Switchboard builders need to meter the current in low-voltage busbars that are too heavy to run through a meter. They need an indoor window current transformer: the bars pass through it, and it gives the meter a small, isolated copy of their current. The fitter slides it over the free end of the bars during assembly, alone, and wires the meter from whichever face can be reached.

If the meter circuit is opened while the bars carry current, the secondary produces dangerous voltage peaks. The product must therefore short its own secondary before anyone can turn a terminal screw, without relying on the fitter's memory. In service the terminals are closed and secured with a lead-seal wire. The clip-in feet already stocked for this range must fit.

| Item | Target or limit |
|---|---|
| Rating | 800/5 A, 15 VA at power factor 0.8, class 1, 50 Hz |
| Instrument security factor | 5 at most |
| Continuous current | 1.2 times rated |
| Fault current | 48 kA for 1 s |
| Insulation | 720 V system; 3 kV test for 1 minute; terminals at least 14 mm from the bars |
| Busbars | Up to four, 200 x 10 mm, in a pack 200 x 60 mm; at least 2 mm free on each side |
| Size, terminals closed | 290 wide, 170 high, 60 mm along the bars, at most |
| Mass | 2.5 kg at most |
| Meter wires | Up to 6 mm², 3.9 mm across; screws tightened to 2 N m |
| Finger force to reach the terminals | 15 N at most |
| Touch protection | IP20 with wires connected |
| Foot sockets, one in each corner of both faces | L-shaped, legs 34 and 10 mm, 2 mm wide at the mouth; 12 mm deep at the corner, 5 mm along the rest of the long leg |
| Volume | 6,000 a year |
| Factory cost | 35 euros at most, tooling spread over five years |

# The design

**What the bars and the meter ask**

The bars act as a primary of one turn, so 5 A from 800 A takes 160 secondary turns. At 15 VA the meter circuit takes 15 / 5 = 3 V. The bars carry the fault current and its forces on their own supports, so I add no primary conductor. What remains is to fit an accurate core, 3 kV of insulation and a safe terminal block into a thin frame.

**A flat, uncut loop**

A round ring is easiest to wind, but the bar pack measures 209 mm across its diagonal. With clearance, coil and walls, a ring stands about 255 mm high, against 170 allowed. The core is therefore a rectangle that follows the bars.

A split core could be fitted round bars already in place. Two joints of 0.05 mm would need 0.41 T x 0.1 mm / µ0 = 33 ampere-turns peak, or 23 rms. That is nearly 3% of 800, too much for class 1. The fitter has a free bar end, so the loop stays uncut.

A frame of this size, cast solid round the coil, would hold about 900 cm³ of resin. At 1.7 g/cm³ that is 1.5 kg on top of 1.5 kg of steel and copper, over the 2.5 kg limit. A hollow case wins.

**Core size sits between error and security**

The core is grain-oriented strip, 9 mm of build by 30 mm wide. The warm winding has about 0.2 ohm, which brings the induced voltage to 3.85 V. Flux is 3.85 / (4.44 x 50 x 160 x 270 mm²) = 0.40 T, or 0.41 T allowing for the gaps between layers. The steel saturates near 1.9 T, 4.6 times higher. A build of 12 mm would run at 0.31 T and saturate at about 6 times, past the security limit of 5.

The wire is 1.4 mm enamelled copper, 1.54 mm². Wire of 1.0 mm would double the winding's resistance and heat. All turns fit in one layer, since the capped core's eye is about 600 mm round. Two moulded PA6 V0 caps keep the wire off the strip's edges, with 3 mm radii for it to bend on. Polyester tape closes the coil.

**No joint between bar and winding**

If the two case halves formed the tunnel themselves, their seam would face the bars with under 5 mm to the coil. I use a separate seamless sleeve in PA6 V0, so the joints move out to the faces. Its bore is 205 x 65 mm at the narrow end and drafted one way, so one core pulls the whole length. The wall is 2.3 mm at mid-length.

The sleeve also works as a hollow rivet. Shoulders and ribs stop on the inside of both case faces, and the ends are hot swaged 0.8 mm outward into grooves. The case cannot then be opened without damage. The price is that a faulty unit is replaced whole.

**One shell, used twice**

The case parts at mid-depth into two identical PA6 V0 shells, one turned half round. At 6,000 a year two different shells would mean a second large mould, and the cost limit decides against it. Walls are 2 mm. Each shell has five snap hooks, 1.3 mm thick and 9 mm long with a 0.7 mm barb. The drafted wall they pass adds 0.1 mm, so the bending strain is 1.5 x 1.3 x 0.8 / 81 = 1.9%.

The coil is 39 mm deep in a room of 46 mm. Foam pads, 5 mm thick when free, fill the 3.5 mm left at each face. Ribs centre the coil with 0.5 mm play. The foot sockets take the corners outside it.

**A cover that shorts before it uncovers**

A loose shorting link depends on memory. A cover sliding along the bars would move 25.5 mm to clear the screw openings and stick out 16 mm beyond the case. A cover turning 90 degrees about its middle stays attached and, open, overhangs each face by 4.5 mm.

Under it, a pivot turns a brass bridge with a dimple at each end, 9 mm from the axis. With the cover closed, the dimples sit in plastic grooves and the bridge clears each terminal by 1.5 mm. The terminals begin 4.2 mm from the axis and the dimple tips are 1.5 mm wide, so contact is made by the time 9 sin θ + 0.75 = 4.2, at 23 degrees. Terminals that began at 6 mm would be shorted only at 36 degrees. The plastic decks beside them lie 0.3 mm lower, since a level deck could hold the dimples off a low terminal for another 9 degrees.

A cover with plain sides would start to bare the screw openings before 18 degrees, and a thin or slanted tool needs only a gap. The cover therefore has an ear on each corner that trails as it opens, 15 mm long and reaching 3.5 mm past its side. The ears keep the openings covered until 31 degrees. They end 9 mm from the cover's middle, so the open cover leaves the screws free. At 90 degrees the dimples drop into countersinks in the terminals.

A stainless spring of 3.7 N/mm, compressed 4.5 mm, presses with 16.5 N, about 8 N per dimple. A tolerance of 0.5 mm changes that by only 11%. Cover and pivot are PC V0. Two lips hold the closed cover's ends down, and matching holes in cover and head take the seal wire.

**Terminals reached from both faces**

Each pole is one 2 mm brass plate with two M5 screws, one for each face. The screw stands 1.5 mm off the middle of its 10 mm entry, leaving a straight 4.0 mm lane for the wire. Backed off, it lifts its captive plate 4.5 mm and leaves its nut after 5.9 mm, just before its head meets the roof. It therefore stays in the case and cannot jack the head apart.

**Processes and bought parts**

Shells, sleeve, caps, cover and pivot are injection moulded, with 0.5 degree draft on their deep faces. Slides free the shell's barbs and catches and the cover's lips and seal holes. Terminals and bridge are stamped and silver plated. The core is wound, spot welded, annealed and varnished. Pads and label are die cut. Screws with captive plates and clinch nuts are bought.

**Order of assembly**

1. Cap, wind, tape and varnish the coil.
2. Press the nuts into the terminals and start the screws.
3. Put pads, sleeve and coil into the rear shell.
4. Solder the leads outside the case, where their slack loops allow it, then slide in the terminals.
5. Add pivot, spring and bridge, and snap on the front shell with its pads. A ramp on its deck lifts the bridge.
6. Swage the sleeve.
7. Turn the pivot a quarter, stake the cover on crosswise and close it.
8. Test, then apply the label over the stakes.

**Check against the brief**

- **Ratio and class:** 160 turns. Magnetising is estimated at 5 of 800 ampere-turns, about 0.6% error; to be tested.
- **Security factor:** 4.6 by calculation; to be tested. At 60 Hz it would be about 5.5, so the rating is for 50 Hz only.
- **Continuous 6 A:** 3.9 A/mm² and 36 x 0.2 = 7.2 W. Over 0.11 m² at 5 W/m²K that is a surface rise of 13 K, before heat from the bars; to be tested.
- **Fault current:** to be tested. Saturation limits what reaches the bridge's 5 mm² waist.
- **Insulation:** terminals are 27 mm from the window, met. The 3 kV test is still to be done; the path round the sleeve's end is estimated at 8 mm in air. With the cover closed, the poles are kept apart by 1.5 mm on each side of the bridge; whether that holds the peaks of a broken meter circuit is to be tested.
- **Busbars:** 2.5 mm free on each side at the narrow end, met.
- **Size:** 260 x 153 x 50.8 mm over the pips, met. Open, the cover spans 59 mm, and its corners swing wider on the way.
- **Mass:** about 2.1 kg, met.
- **Wires and torque:** a 4.0 mm lane for 3.9 mm wire is tight; this and 2 N m are to be tested.
- **Shorting first:** contact at 23 degrees, against 31 for the first gap over a screw opening, with all parts at their nominal sizes. If terminal and pivot sit 0.35 mm apart from their places, 9 sin θ + 0.75 = 4.55 gives 25 degrees, and play in the drive adds 2. That makes 27, still before any screwdriver, however thin or slanted, can reach a screw; met by calculation, to be tested on moulded parts.
- **Finger force:** estimated 8 to 9 N greased, up to 12 N dry; to be tested.
- **Touch protection:** closed, the cover hides the screws. The test finger's tapered tip has still to be tried at the wire entries and, with the cover open, in the 7.5 mm screw openings; to be tested. A screw backed right out can be touched. That stays open: either the roof must be built up, within the 17 mm of height still free, until the finger cannot reach the screw (openings that let a screwdriver in cannot be narrow enough), or the buyer must say whether IP20 applies only with the cover closed, which is not yet answered.
- **Sealing:** 1.8 mm holes line up through the closed cover and the head, met.
- **Foot sockets:** legs of 34 and 10 mm, 2 mm wide at the mouth, 12 mm deep at the corner and 5 mm along the rest of the long leg, in each corner of both faces, met.
- **Volume:** not shown. 6,000 units take 12,000 shells a year; moulding, winding and assembly times have still to be worked out.
- **Cost:** not costed. Parts, labour and tooling spread over 30,000 units must be added up against the 35 euros before release.

Three trade-offs remain. No spring returns the cover, so one left open keeps the meter shorted. Nothing seals against water. Without its feet or a bar holder, nothing fixes the unit in place.

design.py (build123d, millimetres) builds the pieces and their assembly, and ends with product, the parts list, where each made piece names the folder of its shop programs. Its other words: bodies: what moves as one, the first standing still; joins: how the copies of a body hold; joints: a tree, each at 0 in the pose drawn; after: joints that move first; holds_by: the pair that keeps a setting, or hand, or load; stops: copies that meet at the end of a range; followers: pushed along until they touch; springs: their two ends; order: each copy with the way it comes from, and how far; show: about six seconds of the product at work; set: formed after fitting; comes_out: pulls right out; along: threaded on before the wire is fixed; pushed: stays until it is moved on; in_place: wound, tied or threaded where it sits; yearly: how many are made in a year; spec: the ratings, loads, sizes and flows of such a product; turn: leaves its place by turning; tools: tool points with their payload; harnesses: wires and cables with their ends, holds and runs, cut to length.

FILE: design.py
"""Window current transformer 800/5 A, 15 VA, with a turning terminal cover that shorts the secondary."""
from math import radians, tan

from build123d import *


DRAFT, PLAY, FIT = 0.5, 0.2, 0.3
MARK_DEEP = 0.3

# The rear face repeats the front
CASE_W, CASE_H, CASE_D, CASE_R, EDGE_R = 260, 135, 50, 2.5, 1
WALL = 2
AXIS_Z = CASE_H / 2
ROOM_W, ROOM_H, ROOM_D = CASE_W - 2 * WALL, CASE_H - 2 * WALL, CASE_D / 2 - WALL
ROOM_R, FLOOR_R = 1, 0.6
STEP_T, STEP_H, STEP_TAPER = 1, 2, 3  # stepped seam
HOOK_X, HOOK_W, HOOK_T, HOOK_L = (38, 106), 6, 1.4, 9  # snap hooks inside the top and bottom walls
BARB, BARB_L, BARB_LAND = 0.7, 2.5, 0.5
RIB_T, RIB_PITCH, RIB_H, RIB_PLAY = 1.2, 60, 22.5, 0.5  # ribs that centre the coil and back the seam's tongue
NOSE_H, NOSE_ANGLE = 6, 20  # their lead-in for the coil
FOOT_SLOT, FOOT_SHORT, FOOT_LONG = 2, 10, 34  # L-shaped pockets for plug-in feet
FOOT_DEEP, FOOT_SHALLOW, FOOT_WALL = 12, 5, 1.2
PIP_D, PIP_H, PIP_OFF, PIP_PITCH_X, PIP_PITCH_Z = 2, 0.4, 8, 51, 20
FIELD_W, FIELD_H, FIELD_Z = 17, 8, 16  # polarity field
GATE_WELL, GATE_D, GATE_Z = 5, 3, 21.5

# CT window (IEC 61869-2) for four bars 200 x 10 or a round of 65
WINDOW_W, WINDOW_H, WINDOW_R, MOUTH_R = 205, 65, 0.6, 0.5
SLEEVE_WALL, GROOVE_W, GROOVE_DEEP = 2.5, 1.4, 1.5
SLEEVE_W, SLEEVE_H, SLEEVE_R = WINDOW_W + 2 * SLEEVE_WALL, WINDOW_H + 2 * SLEEVE_WALL, 2
COLLAR_Y = ROOM_D - GROOVE_DEEP
STOP_H, SWAGE = 2, 0.8  # the sleeve's stop ribs, and how far its ends are swaged over the shells
SEAT_W, SEAT_H = SLEEVE_W - 2 * SWAGE, SLEEVE_H - 2 * SWAGE

# Terminal head
HEAD_W, HEAD_D, HEAD_TOP, HEAD_BLEND = 56, 31, 151.2, 0.6
ROOF_Z = HEAD_TOP - WALL
POLE_X, ENTRY_W, ENTRY_H, ENTRY_Z = 20, 10, 4.4, 139
PANEL_X, PANEL_Z, PANEL_H, PANEL_DEEP = 12.5, 137, 7.5, 1.5
FACE_Y = HEAD_D / 2 - PANEL_DEEP
POLE_FIELD, POLE_FIELD_X, POLE_FIELD_Z = 5, 8, 141
SEAL_D, SEAL_X, SEAL_Z = 1.8, 26, 149.2
SCOOP, LEDGE_DEEP = 1.4, 0.7  # the bevel beside the cover's waist, and the ledge under its side skirt
ACCESS_X, ACCESS_W, ACCESS_L, ACCESS_BREAK = 19, 7.5, 19, 0.5  # screwdriver openings
CHAMBER_IN, CHAMBER_OUT, CHAMBER_TOP, CHAMBER_D = 13.5, 25.3, 149.7, FACE_Y - WALL
EAVE, EAVE_Z, PARTITION, SHELF = 1.8, 144.6, 1.2, 1.5
TONGUE_T, TONGUE_H, TONGUE_TOP = 0.8, 3, 147.4  # tongue and groove in the end walls, for 9 of creepage
HEAD_HOOK_X, HEAD_HOOK_W = 9.4, 3.5  # a snap hook under the roof
SLOT_PLAY = 0.4  # over a terminal's thickness, at the seam
NICHE_W, DECK_T, DECK_LOW, RAMP_L, RAMP_H = 21, 2.5, 0.3, 2.8, 1.4  # the bridge's room and its decks, lower than the terminals

# Cover
COVER_L, COVER_TOP, COVER_H, COVER_T, COVER_R = 59, 153, 6.5, 1.6, 0.8
SKIRT_Z, SKIRT_T = COVER_TOP - COVER_H, 1.1
LIP_X, LIP_L, LIP_T, LIP_LEAD = 27.3, 12, 1, 2  # lips that hold the closed cover's ends down in grooves of the head
RUN_X, RUN_Z, RUN_H = LIP_X - FIT, SKIRT_Z - FIT, LIP_T + 2 * FIT
WAIST_L, WAIST_DEEP = 27, 1.2
EAR_X, EAR_L, EAR_W = 16.5, 15, 3.5  # ears that cover the screwdriver openings until the terminals are shorted
ARROW_X, ARROW_Y, ARROW_BOW, ARROW_W, ARROW_HEAD = 25.3, 7, 1.4, 0.6, 1.3
LABEL_L, LABEL_W, LABEL_T, LABEL_R = 46, 26, 0.2, 1.5
COVER_TURN, COVER_UNDER, LABEL_Z = 90, COVER_TOP - COVER_T, COVER_TOP - LABEL_T

# Pivot: a forked cup that holds the spring and turns the bridge, heat staked to the cover under the label
PIVOT_D, FLANGE_D, FLANGE_T, FLANGE_Z = 11, 14, 1.5, ROOF_Z - PLAY / 2
CUP_D, CUP_Z = 7.2, COVER_UNDER - WALL
PEG_D, PEG_Y, STAKE_D = 2.5, 4, 4.4
SINK_H = (STAKE_D - PEG_D) / 2

# Coil, 160 turns on a strip-wound core that runs at 0.41 T at 15 VA
CORE_W, CORE_H, CORE_R, CORE_BUILD, CORE_STRIP = 222, 90, 8, 9, 30
PRIMARY_A, SECONDARY_A = 800, 5
CAP_WALL, CAP_END, CAP_R = 1.2, 2, 3  # the caps keep the wire off the core's edges and bend it on twice its diameter
TAPE, LAYER, WIRE, TURNS = 0.5, 2, 1.4, PRIMARY_A // SECONDARY_A
COIL_SKIN = CAP_WALL + LAYER + TAPE
COIL_W, COIL_H = CORE_W + 2 * (CORE_BUILD + COIL_SKIN), CORE_H + 2 * (CORE_BUILD + COIL_SKIN)
END_GAP, LEAD_X, LEAD_Y, LEAD_GAP = 8, 5, 12, 5
PAD_L, PAD_W, PAD_T, PAD_R = 100, 12, 5, 2  # foam at its free thickness; the coil squeezes it to 3.5
PAD_Z = (CORE_H + CORE_BUILD) / 2

# Terminals with M5 screw clamps (IEC 60999): a conductor of 6 mm2, 3.9 across, passes straight in beside the screw
TERMINAL_T, TERMINAL_IN, TERMINAL_OUT, TERMINAL_W, TERMINAL_R = 2, 4.2, 25.1, 23.4, 0.7
TAG_ROOT, TAG_W, TAG_SLOT, TAG_L, TAG_NECK, TAG_BEND_R, TAG_HOLE, TAG_HOLE_Z = 12, 5.4, 2, 12, 0.8, 1.6, 2, 8.8
TAG_Y = (TERMINAL_W - TAG_W) / 2
NUT_D, NUT_H, SHANK_D, SHANK_H = 8.7, 2, 6.4, 0.9  # self-clinching nut M5
SCREW_D, SCREW_L, SCREW_PITCH, SCREW_X, SCREW_Y, NECK_D, NECK_L = 5, 8, 0.8, 18.5, 5.2, 4.3, 2.4
CLAMP_L, CLAMP_W, CLAMP_T, CLAMP_R, CLAMP_HOLE, CLAMP_OFF = 11.2, 10, 1, 1, 4.6, 0.8
SCREWS = [(x, y) for x in (-SCREW_X, SCREW_X) for y in (-SCREW_Y, SCREW_Y)]

# Shorting bridge: its dimples are on the terminals by 23 degrees of the cover, and are its detents
BRIDGE_T, BRIDGE_W, BRIDGE_WAIST, WAIST_END, BRIDGE_R, BRIDGE_LIFT = 1.2, 5.4, 4.2, 5.2, 0.25, 1.6
TRACK_R, DIMPLE_D, DIMPLE_H, DETENT, DETENT_HOLE = 9, 1.5, 1, 0.8, 1.6  # flanks of 45 degrees
DETENT_D = DIMPLE_D + 2 * DETENT
BRIDGE_Z = ENTRY_Z - DETENT + DIMPLE_H
SPRING_D, SPRING_WIRE, SPRING_COILS, SPRING_FREE = 6.6, 0.8, 5, 13.5  # 16 N as fitted
SPRING_Z = BRIDGE_Z + BRIDGE_T
SPRING_L = CUP_Z - SPRING_Z

SEAM = Plane.XZ
AXIS = SEAM.shift_origin((0, 0, AXIS_Z))
FACE = AXIS.offset(CASE_D / 2)
FOOTED, HUNG = (Align.CENTER, Align.MIN), (Align.CENTER, Align.MAX)
HALF_TURN = PolarLocations(0, 2)
# Hooks: the root, with z out through the wall; the width; how far the foot runs back to the face; the depth of the catch.
# The catches are blind in the top wall, and windows in the bottom wall and under the cover
TOP_HOOKS = [(Location((-x, STEP_H, CASE_H - WALL)), HOOK_W, ROOM_D + STEP_H, BARB + PLAY / 2) for x in HOOK_X]
BOTTOM_HOOKS = [(Location((-x, STEP_H, WALL), (0, 180, 0)), HOOK_W, ROOM_D + STEP_H, WALL) for x in HOOK_X]
HEAD_HOOK = Location((-HEAD_HOOK_X, 0, ROOF_Z)), HEAD_HOOK_W, FACE_Y, WALL


def corner_ells(short, long, width):
    """An L in each corner of the shell's room."""
    with BuildSketch() as ells:
        with Locations((ROOM_W / 2 - PLAY, ROOM_H / 2 - PLAY)):
            Rectangle(short, width, align=Align.MAX)
            Rectangle(width, long, align=Align.MAX)
        mirror(about=Plane.YZ)
        mirror(about=Plane.XZ)
    return ells.sketch


def head_room():
    """What is hollow in a shell's head: two terminal chambers and the bridge's room between them."""
    floor, seat = CASE_H - 2 * WALL, ENTRY_Z - TERMINAL_T - PLAY / 2
    with BuildPart() as room:
        with BuildSketch(SEAM):
            Polygon((CHAMBER_IN, floor), (CHAMBER_OUT - SHELF, floor), (CHAMBER_OUT - SHELF, seat), (CHAMBER_OUT, seat),
                    (CHAMBER_OUT, EAVE_Z), (CHAMBER_OUT - EAVE, EAVE_Z + EAVE), (CHAMBER_OUT - EAVE, CHAMBER_TOP),
                    (CHAMBER_IN, CHAMBER_TOP), align=None)
            with Locations((0, floor)):
                Rectangle(CHAMBER_IN - PARTITION, ROOF_Z - floor, align=Align.MIN)
            with Locations((0, seat)):
                Rectangle(CHAMBER_OUT, TERMINAL_T + SLOT_PLAY, align=Align.MIN)
            mirror(about=Plane.YZ)
        extrude(amount=CHAMBER_D, taper=DRAFT)
        with BuildSketch(SEAM.offset(CHAMBER_D)), Locations((0, ROOF_Z - PLAY)):  # the wall is cored between the panels
            Rectangle(NICHE_W, ROOF_Z - PLAY - CASE_H, align=HUNG)
            Rectangle(2 * (CHAMBER_IN - PARTITION - PLAY), ROOF_Z - PLAY - SKIRT_Z, align=HUNG)
        extrude(amount=PANEL_DEEP)
        # wall behind the cover's sweep
        with BuildSketch(Plane.XY.offset(RUN_Z - PARTITION)):
            Rectangle(HEAD_W, HEAD_D, align=Align.MAX)
            Circle(HEAD_W / 2 - WALL, mode=Mode.SUBTRACT)
        extrude(amount=COVER_H, mode=Mode.SUBTRACT)
    return room.part


def seam_band(inside, outside, wide):
    """The seam's tongue or groove on the right: a step along the case's wall, and a band up the middle of the head's end wall."""
    x, top = (CHAMBER_OUT + HEAD_W / 2) / 2, ROOM_H / 2
    with BuildSketch() as step:
        RectangleRounded(ROOM_W + 2 * outside, ROOM_H + 2 * outside, ROOM_R + outside)
        RectangleRounded(ROOM_W + 2 * inside, ROOM_H + 2 * inside, ROOM_R + inside, mode=Mode.SUBTRACT)
        Rectangle(2 * x, CASE_H, align=FOOTED, mode=Mode.SUBTRACT)
        split(bisect_by=Plane.YZ.offset(inside))
    with BuildSketch() as band:
        with BuildLine():
            knee = EAVE_Z + FIT - AXIS_Z
            FilletPolyline((x, top + inside), (x, knee), (x - EAVE, knee + EAVE), (x - EAVE, TONGUE_TOP - AXIS_Z - inside), radius=TONGUE_T)
        trace(line_width=wide)
    return step.sketch, band.sketch


def hook(wide, foot):
    """A snap hook that points across the seam, along y, with its barb toward the wall."""
    tip, gap, slope = HOOK_L + BARB_L, PLAY / 2, tan(radians(DRAFT))
    with BuildPart() as arm:
        with BuildSketch(Plane.YZ):
            Polygon((-foot, FIT), (-foot, -HOOK_T - slope * foot), (tip, slope * tip - HOOK_T), (tip, -FIT),
                    (HOOK_L + BARB_LAND, BARB), (HOOK_L, BARB), (HOOK_L, -gap), (0, -gap), (0, FIT), align=None)
        extrude(amount=wide, both=True)
        with BuildSketch(SEAM.offset(foot)):
            Rectangle(wide + 2 * slope * foot, 4 * HOOK_T)
        extrude(amount=-foot - tip, taper=DRAFT, mode=Mode.INTERSECT)
    return arm.part


def catch(root, wide, span):
    """The room for the other shell's barb, over a span through the wall."""
    room = Box(wide + 2 * PLAY, BARB_L + FIT, span[1] - span[0], align=(*FOOTED, Align.MIN), mode=Mode.PRIVATE)
    return Rot(Z=180) * root * Pos(0, HOOK_L - PLAY / 2, span[0]) * room


def make_shell():
    with BuildPart() as shell:
        with BuildSketch(AXIS):
            RectangleRounded(CASE_W, CASE_H, CASE_R)
        extrude(amount=CASE_D / 2, taper=DRAFT)
        fillet(shell.faces().sort_by(Axis.Y)[0].edges(), EDGE_R)
        with BuildSketch(SEAM), Locations((0, CASE_H - WALL)):
            Rectangle(HEAD_W, HEAD_TOP - CASE_H + WALL, align=FOOTED)
        extrude(amount=HEAD_D / 2, taper=DRAFT)
        fillet(shell.edges(Select.NEW).filter_by(lambda e: e.center().Y < -1), HEAD_BLEND)
        with BuildSketch(AXIS):
            RectangleRounded(ROOM_W, ROOM_H, ROOM_R)
        extrude(amount=ROOM_D, taper=DRAFT, mode=Mode.SUBTRACT)
        fillet(shell.edges().filter_by_position(Axis.Y, -ROOM_D - 0.01, -ROOM_D + 0.01), FLOOR_R)
        add(head_room(), mode=Mode.SUBTRACT)

        # ribs round the coil, with sloped noses
        with BuildSketch(AXIS.offset(ROOM_D)):
            with GridLocations(RIB_PITCH, 1, 4, 1):
                Rectangle(RIB_T, ROOM_H + WALL)
            with GridLocations(1, RIB_PITCH / 2, 1, 2):
                Rectangle(ROOM_W + WALL, RIB_T)
            Rectangle(COIL_W + 2 * RIB_PLAY, COIL_H + 2 * RIB_PLAY, mode=Mode.SUBTRACT)
        extrude(amount=-RIB_H, taper=DRAFT)
        with BuildSketch(AXIS):
            nose = RIB_PLAY + NOSE_H * tan(radians(NOSE_ANGLE))
            Rectangle(COIL_W + 2 * nose, COIL_H + 2 * nose)
        extrude(amount=NOSE_H, taper=NOSE_ANGLE, mode=Mode.SUBTRACT)

        # the seam: grooves and catches on the right take the other shell's tongues and hooks
        for groove, deep in zip(seam_band(-PLAY / 2, STEP_T, TONGUE_T + PLAY), (STEP_H, TONGUE_H)):
            with BuildSketch(AXIS):
                add(groove)
            extrude(amount=deep + PLAY, mode=Mode.SUBTRACT)
        for tongue, high, taper in zip(seam_band(0, STEP_T - PLAY / 2, TONGUE_T), (STEP_H, TONGUE_H), (STEP_TAPER, DRAFT)):
            with BuildSketch(AXIS):
                add(mirror(tongue, Plane.YZ, mode=Mode.PRIVATE))
            extrude(amount=-high, taper=taper)
        for root, wide, foot, deep in (*TOP_HOOKS, *BOTTOM_HOOKS, HEAD_HOOK):
            add(root * hook(wide, foot))
            add(catch(root, wide, (-FIT, deep)), mode=Mode.SUBTRACT)

        # pockets for the feet, each in a boss
        for long, deep in ((FOOT_LONG, FOOT_SHALLOW), (FOOT_SHORT, FOOT_DEEP)):
            with BuildSketch(AXIS.offset(ROOM_D)):
                offset(corner_ells(FOOT_SHORT, long, FOOT_SLOT), FOOT_WALL)
            extrude(amount=WALL - deep - FOOT_WALL, taper=DRAFT)
        for long, deep in ((FOOT_LONG, FOOT_SHALLOW), (FOOT_SHORT, FOOT_DEEP)):
            with BuildSketch(FACE):
                add(corner_ells(FOOT_SHORT, long, FOOT_SLOT))
            extrude(amount=-deep, taper=DRAFT, mode=Mode.SUBTRACT)

        # seat for the sleeve, sunk in a groove
        with BuildSketch(AXIS.offset(ROOM_D)):
            RectangleRounded(SLEEVE_W + 2 * (GROOVE_W + WALL), SLEEVE_H + 2 * (GROOVE_W + WALL), SLEEVE_R + WALL)
        extrude(amount=-GROOVE_DEEP)
        with BuildSketch(FACE):
            RectangleRounded(SLEEVE_W + 2 * GROOVE_W, SLEEVE_H + 2 * GROOVE_W, SLEEVE_R)
        extrude(amount=-GROOVE_DEEP, mode=Mode.SUBTRACT)
        with BuildSketch(FACE):
            RectangleRounded(SEAT_W + FIT, SEAT_H + FIT, SLEEVE_R - SWAGE)
        extrude(amount=-2 * WALL, mode=Mode.SUBTRACT)

        # polarity field, gate mark and pips
        with BuildSketch(SEAM.offset(CASE_D / 2)):
            with Locations((0, FIELD_Z)):
                Rectangle(FIELD_W, FIELD_H)
            with Locations((0, GATE_Z)):
                Circle(GATE_WELL / 2)
        extrude(amount=-MARK_DEEP, mode=Mode.SUBTRACT)
        with BuildSketch(FACE):
            with GridLocations(PIP_PITCH_X, WINDOW_H + 2 * PIP_OFF, 4, 2):
                Circle(PIP_D / 2)
            with GridLocations(WINDOW_W + 2 * PIP_OFF, PIP_PITCH_Z, 2, 3):
                Circle(PIP_D / 2)
        extrude(amount=PIP_H, taper=45)
        with BuildSketch(SEAM.offset(CASE_D / 2 - MARK_DEEP)), Locations((0, GATE_Z)):
            Circle(GATE_D / 2)
        extrude(amount=MARK_DEEP + PIP_H)

        # the head's face: sunk panels with the wire entries, pole fields, seal holes
        with BuildSketch(SEAM.offset(FACE_Y)):
            with Locations((PANEL_X, PANEL_Z)):
                Rectangle(HEAD_W / 2, PANEL_H, align=Align.MIN)
            mirror(about=Plane.YZ)
        extrude(amount=WALL, mode=Mode.SUBTRACT)
        with BuildSketch(SEAM.offset(FACE_Y)), Locations((-POLE_X, ENTRY_Z), (POLE_X, ENTRY_Z)):
            Rectangle(ENTRY_W, ENTRY_H, align=FOOTED)
        extrude(amount=-WALL, mode=Mode.SUBTRACT)
        with BuildSketch(SEAM.offset(HEAD_D / 2)), Locations((-POLE_FIELD_X, POLE_FIELD_Z), (POLE_FIELD_X, POLE_FIELD_Z)):
            Rectangle(POLE_FIELD, POLE_FIELD)
        extrude(amount=-MARK_DEEP, mode=Mode.SUBTRACT)
        with BuildSketch(SEAM.offset(HEAD_D / 2)), Locations((-SEAL_X, SEAL_Z), (SEAL_X, SEAL_Z)):
            Circle(SEAL_D / 2)
        extrude(amount=-HEAD_D / 2, taper=DRAFT, mode=Mode.SUBTRACT)
        with BuildSketch(Plane.XY.offset(HEAD_TOP)), Locations((0, SCOOP - HEAD_D / 2)):
            Rectangle(WAIST_L, 4 * SCOOP, align=HUNG)
        extrude(amount=-SCOOP, taper=45, mode=Mode.SUBTRACT)
        with BuildSketch(SEAM.offset(FACE_Y - LEDGE_DEEP)), Locations((-WAIST_L / 2, RUN_Z)):
            Rectangle(HEAD_W / 2, RUN_Z - PANEL_Z - PANEL_H, align=Align.MAX)
        extrude(amount=2 * WALL, mode=Mode.SUBTRACT)

        # room for the cover's skirts to swing, and the grooves for its lips
        with BuildSketch(Plane.XY.offset(RUN_Z)):
            Rectangle(HEAD_W, HEAD_D, align=Align.MAX)
            Circle(HEAD_W / 2 - PLAY / 2, mode=Mode.SUBTRACT)
            Polygon((-HEAD_W, -FACE_Y), (-HEAD_W, -HEAD_D), (HEAD_D / 2 - FACE_Y + 2 * PLAY, -HEAD_D),
                    (2 * PLAY - HEAD_D / 2, -FACE_Y), align=None)
        extrude(amount=COVER_H, mode=Mode.SUBTRACT)
        with BuildSketch(Plane.XY.offset(RUN_Z)):
            Rectangle(HEAD_W, HEAD_D, align=Align.MAX)
            Circle(RUN_X, mode=Mode.SUBTRACT)
            with Locations((RUN_X, 0)):
                Rectangle(WALL, LIP_L + 2 * WALL, align=(Align.MIN, Align.CENTER))
        extrude(amount=RUN_H, mode=Mode.SUBTRACT)

        # the roof's openings: half the pivot bearing and half of each screwdriver slot
        with BuildSketch(Plane.XY.offset(HEAD_TOP)):
            Circle((PIVOT_D + FIT) / 2)
            with GridLocations(2 * ACCESS_X, 1, 2, 1):
                SlotOverall(ACCESS_L, ACCESS_W, rotation=90)
        extrude(amount=-WALL - FIT, mode=Mode.SUBTRACT)
        with BuildSketch(Plane.XY.offset(HEAD_TOP)), GridLocations(2 * ACCESS_X, 1, 2, 1):
            SlotOverall(ACCESS_L + 2 * ACCESS_BREAK, ACCESS_W + 2 * ACCESS_BREAK, rotation=90)
        extrude(amount=-2 * ACCESS_BREAK, taper=45, mode=Mode.SUBTRACT)

        # deck for the bridge, with the detent groove of the closed cover, on two ribs that also carry the terminals
        with BuildSketch(SEAM.offset(HEAD_D / 2 - WALL)):
            with Locations((0, ENTRY_Z - DECK_LOW)):
                Rectangle(2 * (TERMINAL_IN - PLAY), DECK_T, align=HUNG)
            with Locations((0, ENTRY_Z)):
                Trapezoid(DETENT_D, DETENT, 45, rotation=180, align=FOOTED, mode=Mode.SUBTRACT)
            with Locations((0, ENTRY_Z - TERMINAL_T)), GridLocations(2 * TERMINAL_IN, 1, 2, 1):
                Rectangle(WALL, 2 * WALL, align=HUNG)
        extrude(amount=PLAY + WALL - HEAD_D / 2, taper=DRAFT)
        with BuildSketch(Plane.YZ), Locations((-PLAY, ENTRY_Z)):  # a ramp lifts the bridge as the case closes
            Polygon((0, 0), (-RAMP_L, 0), (0, -RAMP_H), align=None)
        extrude(amount=TERMINAL_IN, both=True, mode=Mode.SUBTRACT)
    return shell.part


def make_window_sleeve(swaged=True):
    """A hollow rivet through both faces. As moulded, its ends are straight, and longer by what their rims take."""
    slope = tan(radians(DRAFT))
    end = CASE_D / 2 + (0 if swaged else GROOVE_DEEP * SWAGE / (SLEEVE_WALL - SWAGE - slope * CASE_D / 2))
    with BuildPart() as sleeve:
        with BuildSketch(SEAM):
            RectangleRounded(SLEEVE_W, SLEEVE_H, SLEEVE_R)
            with GridLocations(RIB_PITCH, SLEEVE_H, 4, 2):
                Rectangle(RIB_T + PLAY, 2 * STOP_H)
        extrude(amount=COLLAR_Y, both=True, taper=DRAFT)
        with BuildSketch(SEAM):
            RectangleRounded(SEAT_W, SEAT_H, SLEEVE_R - SWAGE)
        extrude(amount=end, both=True)
        if swaged:
            with BuildSketch(SEAM.offset(end), SEAM.offset(GROOVE_DEEP - end)):
                RectangleRounded(SLEEVE_W, SLEEVE_H, SLEEVE_R)
            extrude(amount=-GROOVE_DEEP)
        grow = 2 * end * slope
        with BuildSketch(SEAM.offset(end)):
            RectangleRounded(WINDOW_W + 2 * grow, WINDOW_H + 2 * grow, WINDOW_R + grow)
        extrude(amount=-2 * end, taper=DRAFT, mode=Mode.SUBTRACT)
        ends = sleeve.faces().sort_by(Axis.Y)
        fillet(ends[0].edges() + ends[-1].edges(), MOUTH_R)
    return sleeve.part


def core_ring(skin):
    """The core's outline, grown inward and outward by a skin."""
    out = CORE_BUILD + skin
    with BuildSketch() as ring:
        RectangleRounded(CORE_W + 2 * out, CORE_H + 2 * out, CORE_R + out)
        RectangleRounded(CORE_W - 2 * skin, CORE_H - 2 * skin, CORE_R - skin, mode=Mode.SUBTRACT)
    return ring.sketch


def make_core():
    with BuildPart() as core:
        with BuildSketch(SEAM):
            add(core_ring(0))
        extrude(amount=CORE_STRIP / 2, both=True)
    return core.part


def make_core_cap():
    """A trough over the front half of the core."""
    deep = CORE_STRIP / 2 - PLAY
    with BuildPart() as cap:
        with BuildSketch(SEAM.offset(PLAY)):
            add(core_ring(CAP_WALL))
        extrude(amount=deep + CAP_END, taper=DRAFT)
        fillet(cap.faces().sort_by(Axis.Y)[0].edges(), CAP_R)
        with BuildSketch(SEAM.offset(PLAY)):
            add(core_ring(FIT))
        extrude(amount=deep, taper=DRAFT, mode=Mode.SUBTRACT)
    return cap.part


def coil_loop(skin):
    """The capped core, grown all round by a skin."""
    with BuildPart() as loop:
        with BuildSketch(SEAM):
            add(core_ring(CAP_WALL + skin))
        extrude(amount=CORE_STRIP / 2 + CAP_END + skin, both=True)
        fillet([edge for end in loop.faces().filter_by(Axis.Y) for edge in end.edges()], skin - 2 * TAPE if skin else CAP_R)
    return loop.part


def make_winding():
    with BuildPart() as winding:
        add(coil_loop(LAYER))
        add(coil_loop(0), mode=Mode.SUBTRACT)
        with Locations((0, 0, COIL_H / 2)):
            Box(END_GAP, CORE_STRIP, 2 * COIL_SKIN, mode=Mode.SUBTRACT)
    return winding.part


def make_outer_wrap():
    with BuildPart() as wrap:
        add(coil_loop(LAYER + TAPE))
        add(coil_loop(LAYER), mode=Mode.SUBTRACT)
        with BuildSketch(Plane.XY.offset(COIL_H / 2)), HALF_TURN, Locations((LEAD_X, LEAD_Y - LEAD_GAP / 2)):  # the leads come out here
            SlotOverall(2 * LEAD_GAP, LEAD_GAP, rotation=90)
        extrude(amount=-COIL_SKIN, mode=Mode.SUBTRACT)
    return wrap.part


def make_pad():
    with BuildPart() as pad:
        with BuildSketch():
            RectangleRounded(PAD_L, PAD_W, PAD_R)
        extrude(amount=PAD_T)
    return pad.part


def make_terminal():
    """Its top face lies at z = 0; x is measured from the pivot."""
    with BuildPart() as terminal:
        with BuildSketch() as outline:
            with Locations((TERMINAL_IN, 0)):
                Rectangle(TERMINAL_OUT - TERMINAL_IN, TERMINAL_W, align=(Align.MIN, Align.CENTER))
            with Locations((TAG_ROOT, TERMINAL_W / 2)):
                Rectangle(TAG_ROOT, TAG_W + TAG_SLOT, align=Align.MAX, mode=Mode.SUBTRACT)
                Rectangle(TAG_NECK, TAG_W, align=Align.MAX)
            fillet(outline.vertices().filter_by(lambda v: abs(v.X - TAG_ROOT + TAG_NECK) > 0.01), TERMINAL_R)
        extrude(amount=-TERMINAL_T)
        with BuildSketch(Plane.XZ.offset(-TAG_Y)):  # solder tag
            with BuildLine():
                bend = JernArc((TAG_ROOT - TAG_NECK, -TERMINAL_T / 2), (-1, 0), TAG_BEND_R + TERMINAL_T / 2, 90)
                Line(bend @ 1, ((bend @ 1).X, -TAG_L))
            trace(line_width=TERMINAL_T)
        extrude(amount=TAG_W / 2, both=True)
        with Locations(Plane.YZ), Locations((TAG_Y, -TAG_HOLE_Z)):
            Hole(TAG_HOLE / 2, TAG_ROOT)
        with Locations((TRACK_R, 0, 0)):  # detent of the open cover
            CounterSinkHole(DETENT_HOLE / 2, DETENT_D / 2, TERMINAL_T, 90)
        with Locations((SCREW_X, -SCREW_Y, 0), (SCREW_X, SCREW_Y, 0)):
            Hole(SHANK_D / 2)
    return terminal.part


def make_clinch_nut():
    with BuildPart() as nut:
        with BuildSketch():
            Circle(NUT_D / 2)
        extrude(amount=NUT_H)
        with BuildSketch():
            Circle(SHANK_D / 2)
        extrude(amount=-SHANK_H)
        Hole(SCREW_D / 2)
    return nut.part


def make_clamp_plate():
    """The terminal screw's oblong washer, captive on its neck; the long side lies over the wire."""
    with BuildPart() as plate:
        with BuildSketch():
            with Locations((CLAMP_OFF, 0)):
                RectangleRounded(CLAMP_L, CLAMP_W, CLAMP_R)
            Circle(CLAMP_HOLE / 2, mode=Mode.SUBTRACT)
        extrude(amount=CLAMP_T)
    return plate.part


def make_screw():
    with BuildPart() as screw:  # M5 x 8 with the head of ISO 7045
        with BuildSketch(Plane.XZ):
            with BuildLine():
                Polyline((2.85, 3.7), (0, 3.7), (0, -SCREW_L), (1.9, -SCREW_L), (SCREW_D / 2, 0.6 - SCREW_L),
                         (SCREW_D / 2, -NECK_L), (NECK_D / 2, -NECK_L), (NECK_D / 2, 0), (4.75, 0), (4.75, 1.6))
                RadiusArc((4.75, 1.6), (2.85, 3.7), -3)
            make_face()
        revolve(axis=Axis.Z)
        with BuildSketch(Plane.XY.offset(3.7)):
            Rectangle(4.9, 1.1)
            Rectangle(1.1, 4.9)
        extrude(amount=-2.4, mode=Mode.SUBTRACT)
    return screw.part


def make_bridge():
    """A stiff bar along y, with its underside at z = 0; its waist rides in the pivot's fork."""
    with BuildPart() as bridge:
        with BuildSketch() as outline:
            SlotCenterToCenter(2 * TRACK_R, BRIDGE_W, rotation=90)
            Rectangle(BRIDGE_W, 2 * WAIST_END, mode=Mode.SUBTRACT)
            Rectangle(BRIDGE_WAIST, 2 * WAIST_END)
            fillet(outline.vertices().filter_by_position(Axis.Y, -TRACK_R + 1, TRACK_R - 1), BRIDGE_R)
        extrude(amount=BRIDGE_T)
        for lift, mode in ((0, Mode.ADD), (BRIDGE_T, Mode.SUBTRACT)):  # contact dimples
            with Locations((0, 0, lift - DIMPLE_H / 2)), GridLocations(1, 2 * TRACK_R, 1, 2):
                Cone(DIMPLE_D / 2, DIMPLE_D / 2 + DIMPLE_H, DIMPLE_H, mode=mode)
    return bridge.part


def make_spring():
    with BuildPart() as spring:
        with BuildSketch():
            Circle(SPRING_D / 2)
            Circle(SPRING_D / 2 - SPRING_WIRE, mode=Mode.SUBTRACT)
        extrude(amount=SPRING_L)
    return spring.part


def make_pivot(staked=True):
    """As moulded, its pegs are longer by what their heads take. While they are staked, its fork stands on the terminals."""
    spread, foot = STAKE_D / PEG_D, ENTRY_Z + FIT
    with BuildPart() as pivot:
        with BuildSketch(Plane.XY.offset(FLANGE_Z)):
            Circle(FLANGE_D / 2)
        extrude(amount=-FLANGE_T)
        chamfer(pivot.edges().group_by(Axis.Z)[-1], FLANGE_T / 3)
        for end in (COVER_UNDER, foot):
            with BuildSketch(Plane.XY.offset(FLANGE_Z - FLANGE_T)):
                Circle(PIVOT_D / 2)
            extrude(amount=end - FLANGE_Z + FLANGE_T, taper=DRAFT)
        with BuildSketch(Plane.XY.offset(foot)):
            Circle(CUP_D / 2)
        extrude(amount=CUP_Z - foot, taper=DRAFT, mode=Mode.SUBTRACT)
        with BuildSketch(Plane.XY.offset(foot)):
            Rectangle(BRIDGE_WAIST + PLAY, FLANGE_D)
        extrude(amount=SPRING_Z + BRIDGE_LIFT - foot, taper=DRAFT, mode=Mode.SUBTRACT)
        with BuildSketch(Plane.XY.offset(COVER_UNDER)), GridLocations(1, 2 * PEG_Y, 1, 2):
            Circle(PEG_D / 2)
        extrude(amount=LABEL_Z - COVER_UNDER + (0 if staked else SINK_H * (spread ** 2 + spread - 2) / 3))
        if staked:
            with Locations((0, 0, LABEL_Z - SINK_H / 2)), GridLocations(1, 2 * PEG_Y, 1, 2):
                Cone(PEG_D / 2, STAKE_D / 2, SINK_H)
    return pivot.part


def make_cover():
    lean = (COVER_H - COVER_T) * tan(radians(DRAFT))
    with BuildPart() as cover:
        with BuildSketch(Plane.XY.offset(SKIRT_Z)):
            RectangleRounded(COVER_L, HEAD_D, 1.5 * COVER_R)
        extrude(amount=COVER_H, taper=DRAFT)
        fillet(cover.faces().sort_by(Axis.Z)[-1].edges(), COVER_R)
        # hollow between the end skirts; the side skirts stop it on the head, closed and open
        with BuildSketch(Plane.XY.offset(SKIRT_Z)):
            Rectangle(COVER_L - 2 * SKIRT_T, 2 * HEAD_D)
            with HALF_TURN, Locations((-HEAD_D / 2 - lean, -FACE_Y - lean)):
                Rectangle(COVER_L, HEAD_D, align=Align.MAX, mode=Mode.SUBTRACT)
        extrude(amount=COVER_H - COVER_T, taper=DRAFT, mode=Mode.SUBTRACT)
        with BuildSketch(Plane.XY.offset(SKIRT_Z)), HALF_TURN, Locations((0, -HEAD_D / 2)):
            Trapezoid(WAIST_L + 2 * WAIST_DEEP, WAIST_DEEP, 45, align=FOOTED)
        extrude(amount=COVER_H, mode=Mode.SUBTRACT)
        # an ear on each corner that trails as the cover opens
        with BuildSketch(Plane.XY.offset(COVER_UNDER)), HALF_TURN, Locations((EAR_X, -HEAD_D / 2 - EAR_W)):
            RectangleRounded(EAR_L, 2 * EAR_W, COVER_R, align=FOOTED)
        extrude(amount=COVER_T)
        for turn in (0, 180):  # a lip at each end, with a lead-in on the side that enters the groove
            with BuildSketch(Plane.YZ.rotated((0, 0, turn)).offset(LIP_X)), Locations((0, SKIRT_Z)):
                lip = Rectangle(LIP_L, LIP_T, align=FOOTED)
                chamfer(lip.vertices().group_by(Axis.Y)[-1].sort_by(Axis.X)[0], LIP_LEAD, LIP_T / 2,
                        reference=lip.edges().sort_by(Axis.Y)[-1])
            extrude(amount=COVER_L / 2 - LIP_X - SKIRT_T / 2)
        with BuildSketch(SEAM), Locations((-SEAL_X, SEAL_Z), (SEAL_X, SEAL_Z)):
            Circle(SEAL_D / 2)
        extrude(amount=HEAD_D, both=True, mode=Mode.SUBTRACT)

        # label recess and the two arrows
        with BuildSketch(Plane.XY.offset(COVER_TOP)):
            RectangleRounded(LABEL_L + PLAY, LABEL_W + PLAY, LABEL_R)
            with HALF_TURN:
                SlotArc(Edge.make_three_point_arc((ARROW_X, -ARROW_Y), (ARROW_X + ARROW_BOW, 0), (ARROW_X, ARROW_Y)), ARROW_W)
                with Locations((ARROW_X + ARROW_W / 2, ARROW_Y - ARROW_W)):
                    RegularPolygon(ARROW_HEAD, 3, rotation=110)
        extrude(amount=-LABEL_T, mode=Mode.SUBTRACT)
        with Locations((0, -PEG_Y, LABEL_Z), (0, PEG_Y, LABEL_Z)):
            CounterSinkHole((PEG_D + PLAY / 2) / 2, STAKE_D / 2, COVER_T, 90)
    return cover.part


def make_label():
    with BuildPart() as label:
        with BuildSketch():
            RectangleRounded(LABEL_L, LABEL_W, LABEL_R)
        extrude(amount=LABEL_T)
    return label.part


if __name__ == "__main__":
    shell, pad, terminal = make_shell(), make_pad(), make_terminal()
    cap, nut, plate, screw = make_core_cap(), make_clinch_nut(), make_clamp_plate(), make_screw()
    on_axis = Location((0, 0, AXIS_Z))
    assembly = Compound(children=[
        Location() * shell,  # Shell-1
        Rot(Z=180) * shell,  # Shell-2
        on_axis * make_window_sleeve(),  # Window sleeve-1
        on_axis * make_core(),  # Core-1
        *[on_axis * Rot(Z=a) * cap for a in (0, 180)],  # Core cap
        on_axis * make_winding(),  # Winding-1
        on_axis * make_outer_wrap(),  # Outer wrap-1
        *[Rot(Z=a) * Location((0, -ROOM_D, AXIS_Z + z), (-90, 0, 0)) * pad for a in (0, 180) for z in (-PAD_Z, PAD_Z)],  # Pad
        *[Location((0, 0, ENTRY_Z), (0, 0, a)) * terminal for a in (180, 0)],  # Terminal
        *[Location((x, y, ENTRY_Z - TERMINAL_T), (180, 0, 0)) * nut for x, y in SCREWS],  # Clinch nut
        *[Location((x, y, ENTRY_Z), (0, 0, 180 * (x < 0))) * plate for x, y in SCREWS],  # Clamp plate
        *[Location((x, y, ENTRY_Z + CLAMP_T)) * screw for x, y in SCREWS],  # Screw
        Location() * make_cover(),  # Cover-1
        Location() * make_pivot(),  # Pivot-1
        Location((0, 0, BRIDGE_Z)) * make_bridge(),  # Bridge-1
        Location((0, 0, SPRING_Z)) * make_spring(),  # Spring-1
        Location((0, 0, LABEL_Z)) * make_label(),  # Label-1
    ])

GREY, BLUE = "#969a98 plastic", "#1f3552 plastic"
SEMS = {"bought": "terminal screw M5x8 8.8 with captive oblong washer", "material": "steel", "finish": "zinc steel"}
UP, FRONT, REAR = [0, 0, 1], [0, -1, 0], [0, 1, 0]
CLAMPS = {n: [x, y, ENTRY_Z] for n, (x, y) in enumerate(SCREWS, 1)}
# Undone, a screw runs out of its nut before its head meets the roof, which keeps it captive; its plate is then 4.5 up.
RUN_OUT = SCREW_L - CLAMP_T - TERMINAL_T + SHANK_H
UNDONE = round(360 * RUN_OUT / SCREW_PITCH)
RISE = RUN_OUT + PLAY - NECK_L + CLAMP_T  # the plate floats on the neck of its screw, which can be pushed on to the roof
TAG_X, COIL_TOP = TAG_ROOT - TAG_NECK - TAG_BEND_R, AXIS_Z + COIL_H / 2
LEAD_D, LEAD_L, HOLD_Y, LOOP_L, LOOP = 3, 16, 3.5, 66, ((15, -19), (25, -3))  # each lead is taped to the coil and goes on in a slack loop
product = {
    "name": "Window current transformer 800/5 A",
    "yearly": 6000,
    "pieces": {
        "Shell": {"folder": "shell", "material": "PA6 V0", "finish": GREY},
        "Window sleeve": {"folder": "window_sleeve", "material": "PA6 V0", "finish": GREY, "set": True},
        "Core": {"folder": "core", "material": "grain-oriented electrical steel", "finish": "steel"},
        "Core cap": {"folder": "core_cap", "material": "PA6 V0", "finish": "white plastic"},
        "Winding": {"folder": "winding", "material": "copper winding", "finish": "copper"},
        # adhesive polyester tape
        "Outer wrap": {"folder": "outer_wrap", "material": "insulation winding", "finish": "yellow plastic"},
        "Pad": {"folder": "pad", "material": "foam", "finish": "black rubber"},
        "Terminal": {"folder": "terminal", "material": "brass C260", "finish": "silver"},
        "Clinch nut": {"bought": "CLINCH M5"},
        "Clamp plate": {**SEMS, "grams": 0.7},
        "Screw": {**SEMS, "grams": 2.7,
                  "threads": [{"male": True, "d": SCREW_D, "pitch": SCREW_PITCH, "from": [0, 0, -NECK_L], "to": [0, 0, -SCREW_L]}]},
        "Cover": {"folder": "cover", "material": "PC V0", "finish": BLUE},
        "Pivot": {"folder": "pivot", "material": "PC V0", "finish": BLUE, "set": True},
        # with a film of contact grease on its dimples
        "Bridge": {"folder": "bridge", "material": "brass C260", "finish": "silver"},
        "Spring": {"folder": "spring", "material": "stainless steel 304", "finish": "steel"},
        "Label": {"folder": "label", "material": "polyester film", "finish": "white plastic"},
    },
    "bodies": {"case": ["Shell-2"], "cover": ["Cover-1", "Pivot-1", "Spring-1", "Label-1"], "bridge": ["Bridge-1"],
               **{f"screw {n}": [f"Screw-{n}"] for n in CLAMPS}, **{f"plate {n}": [f"Clamp plate-{n}"] for n in CLAMPS}},
    "joins": [["Shell-1", "Shell-2", "snap"], *[["Window sleeve-1", f"Shell-{n}", "stake"] for n in (1, 2)],
              *[[f"Core cap-{n}", other, "glue"] for n in (1, 2) for other in ("Core-1", "Winding-1")],  # varnish
              ["Outer wrap-1", "Winding-1", "glue"],
              *[[f"Pad-{n}", f"Shell-{(n + 1) // 2}", "glue"] for n in (1, 2, 3, 4)],
              *[[f"Clinch nut-{n}", f"Terminal-{(n + 1) // 2}", "press"] for n in CLAMPS],
              ["Pivot-1", "Cover-1", "stake"], ["Label-1", "Cover-1", "glue"]],
    "joints": [{"name": "cover", "type": "hinge", "on": "case", "moves": "cover", "at": [0, 0, HEAD_TOP], "axis": UP,
                "range": [0, COVER_TURN], "holds_by": ["Bridge-1", "Shell-1"]},  # open, the terminals' detents hold it
               {"name": "bridge", "type": "slide", "on": "cover", "moves": "bridge", "at": [0, 0, BRIDGE_Z], "axis": UP,
                "range": [0, BRIDGE_LIFT]},
               *[{"name": f"screw {n}", "type": "screw", "on": "case", "moves": f"screw {n}", "at": at, "axis": UP,
                  "pitch": SCREW_PITCH, "range": [0, UNDONE], "after": {"cover": COVER_TURN}, "comes_out": True}
                 for n, at in CLAMPS.items()],
               *[{"name": f"plate {n}", "type": "slide", "on": "case", "moves": f"plate {n}", "at": at, "axis": UP,
                  "range": [0, RISE]} for n, at in CLAMPS.items()]],
    "springs": [{"copy": "Spring-1", "from": ["bridge", [0, 0, SPRING_Z]], "to": ["cover", [0, 0, CUP_Z]]}],
    "followers": [{"joint": "bridge", "between": ["Bridge-1", "Shell-1", "Shell-2", "Terminal-1", "Terminal-2"], "toward": -1},
                  # the screw's head pushes its captive plate down, and the end of its thread lifts it
                  *[{"joint": f"plate {n}", "between": [f"Clamp plate-{n}", f"Screw-{n}"], "pushed": True} for n in CLAMPS]],
    "stops": [*[{"joint": "cover", "at": at, "between": ["Cover-1", "Shell-1"]} for at in (0, COVER_TURN)],
              *[{"joint": f"plate {n}", "at": 0, "between": [f"Clamp plate-{n}", f"Terminal-{(n + 1) // 2}"]} for n in CLAMPS]],
    "harnesses": [{"name": f"Lead S{n}", "after": "@coil",
                   "ends": {"coil": {"on": "Winding-1", "by": "lead", "at": [side * LEAD_X, side * LEAD_Y, COIL_TOP - TAPE], "out": [0, -side, 0.3]},
                            "tag": {"on": f"Terminal-{n}", "by": "solder", "at": [side * TAG_X, side * TAG_Y, ENTRY_Z - TAG_HOLE_Z], "out": [side, 0, 0]}},
                   "holds": {"tape": {"by": "tape", "on": "Outer wrap-1", "at": [side * LEAD_X, -side * HOLD_Y, COIL_TOP + LEAD_D / 2], "along": [0, -side, 0]}},
                   "runs": [["coil", LEAD_L, "tape", LOOP_L, *[[side * x, side * y, COIL_TOP + LEAD_D] for x, y in LOOP], "tag"]],
                   "wires": [[f"S{n}", "coil.1", "tag.1", f"1.5 mm2 {colour}", 1.2 * SECONDARY_A]]}
                  for n, side, colour in ((1, -1, "red"), (2, 1, "black"))],
    "order": [
        {"group": "coil", "steps": [{"put": ["Core-1"]},
                                    *[{"put": [f"Core cap-{n}"], "from": way, "travel": 20} for n, way in ((1, FRONT), (2, REAR))],
                                    *[{"put": [layer], "in_place": "wound"} for layer in ("Winding-1", "Outer wrap-1")]]},
        *[{"group": f"pole {n}", "steps": [{"put": [f"Terminal-{n}"]},
                                           {"put": [f"Clinch nut-{2 * n - 1}", f"Clinch nut-{2 * n}"], "from": [0, 0, -1], "travel": 10},
                                           *[{"put": [f"Screw-{m}", f"Clamp plate-{m}"], "from": UP, "travel": 15}
                                             for m in (2 * n - 1, 2 * n)]]} for n in (1, 2)],
        {"group": "rotor", "steps": [{"put": ["Bridge-1"]}, *[{"put": [copy], "from": UP, "travel": 15} for copy in ("Spring-1", "Pivot-1")]]},
        {"group": "front", "steps": [{"put": ["Shell-1"]}, {"put": ["Pad-1", "Pad-2"], "from": REAR, "travel": 30}]},
        {"put": ["Shell-2"]},
        {"put": ["Pad-3", "Pad-4"], "from": FRONT, "travel": 30},
        {"put": ["Window sleeve-1"], "from": FRONT, "travel": 40},
        {"put": ["@coil"], "from": FRONT, "travel": 50},
        {"put": ["@pole 1"], "from": FRONT, "travel": 40},
        {"put": ["@pole 2"], "from": FRONT, "travel": 40},
        {"put": ["@rotor"], "from": FRONT, "travel": 45},
        {"put": ["@front"], "from": FRONT, "travel": 60},
        # a key on its pegs turns the pivot a quarter; the cover is staked on crosswise, and they turn home together
        {"put": ["Cover-1"], "turn": {"at": [0, 0, HEAD_TOP], "axis": UP, "angle": COVER_TURN}, "from": UP, "travel": 15},
        {"put": ["Label-1"], "from": UP, "travel": 10},
    ],
    "show": [{"move": {"cover": COVER_TURN}, "seconds": 1.5},
             {"move": {"screw 1": UNDONE, "screw 3": UNDONE}, "seconds": 1.5},
             {"move": {"screw 1": 0, "screw 3": 0}, "seconds": 1.5},
             {"move": {"cover": 0}, "seconds": 1.5}],
    "spec": {"size": [CASE_W, CASE_D, COVER_TOP], "grams": 2100, "volts": 720, "amps": PRIMARY_A, "secondary_amps": SECONDARY_A,
             "hz": 50, "ka": 48, "watts_lost": 5, "cooling": "AN", "ip": 20, "mates": [["Window sleeve-1", "CT window 200"]],
             "swap": {"pull": FRONT, "grip": "Shell-1", "live": False, "tools": True},
             "loads": [{"joint": "screw 1", "newton_metres": 2}]},
}
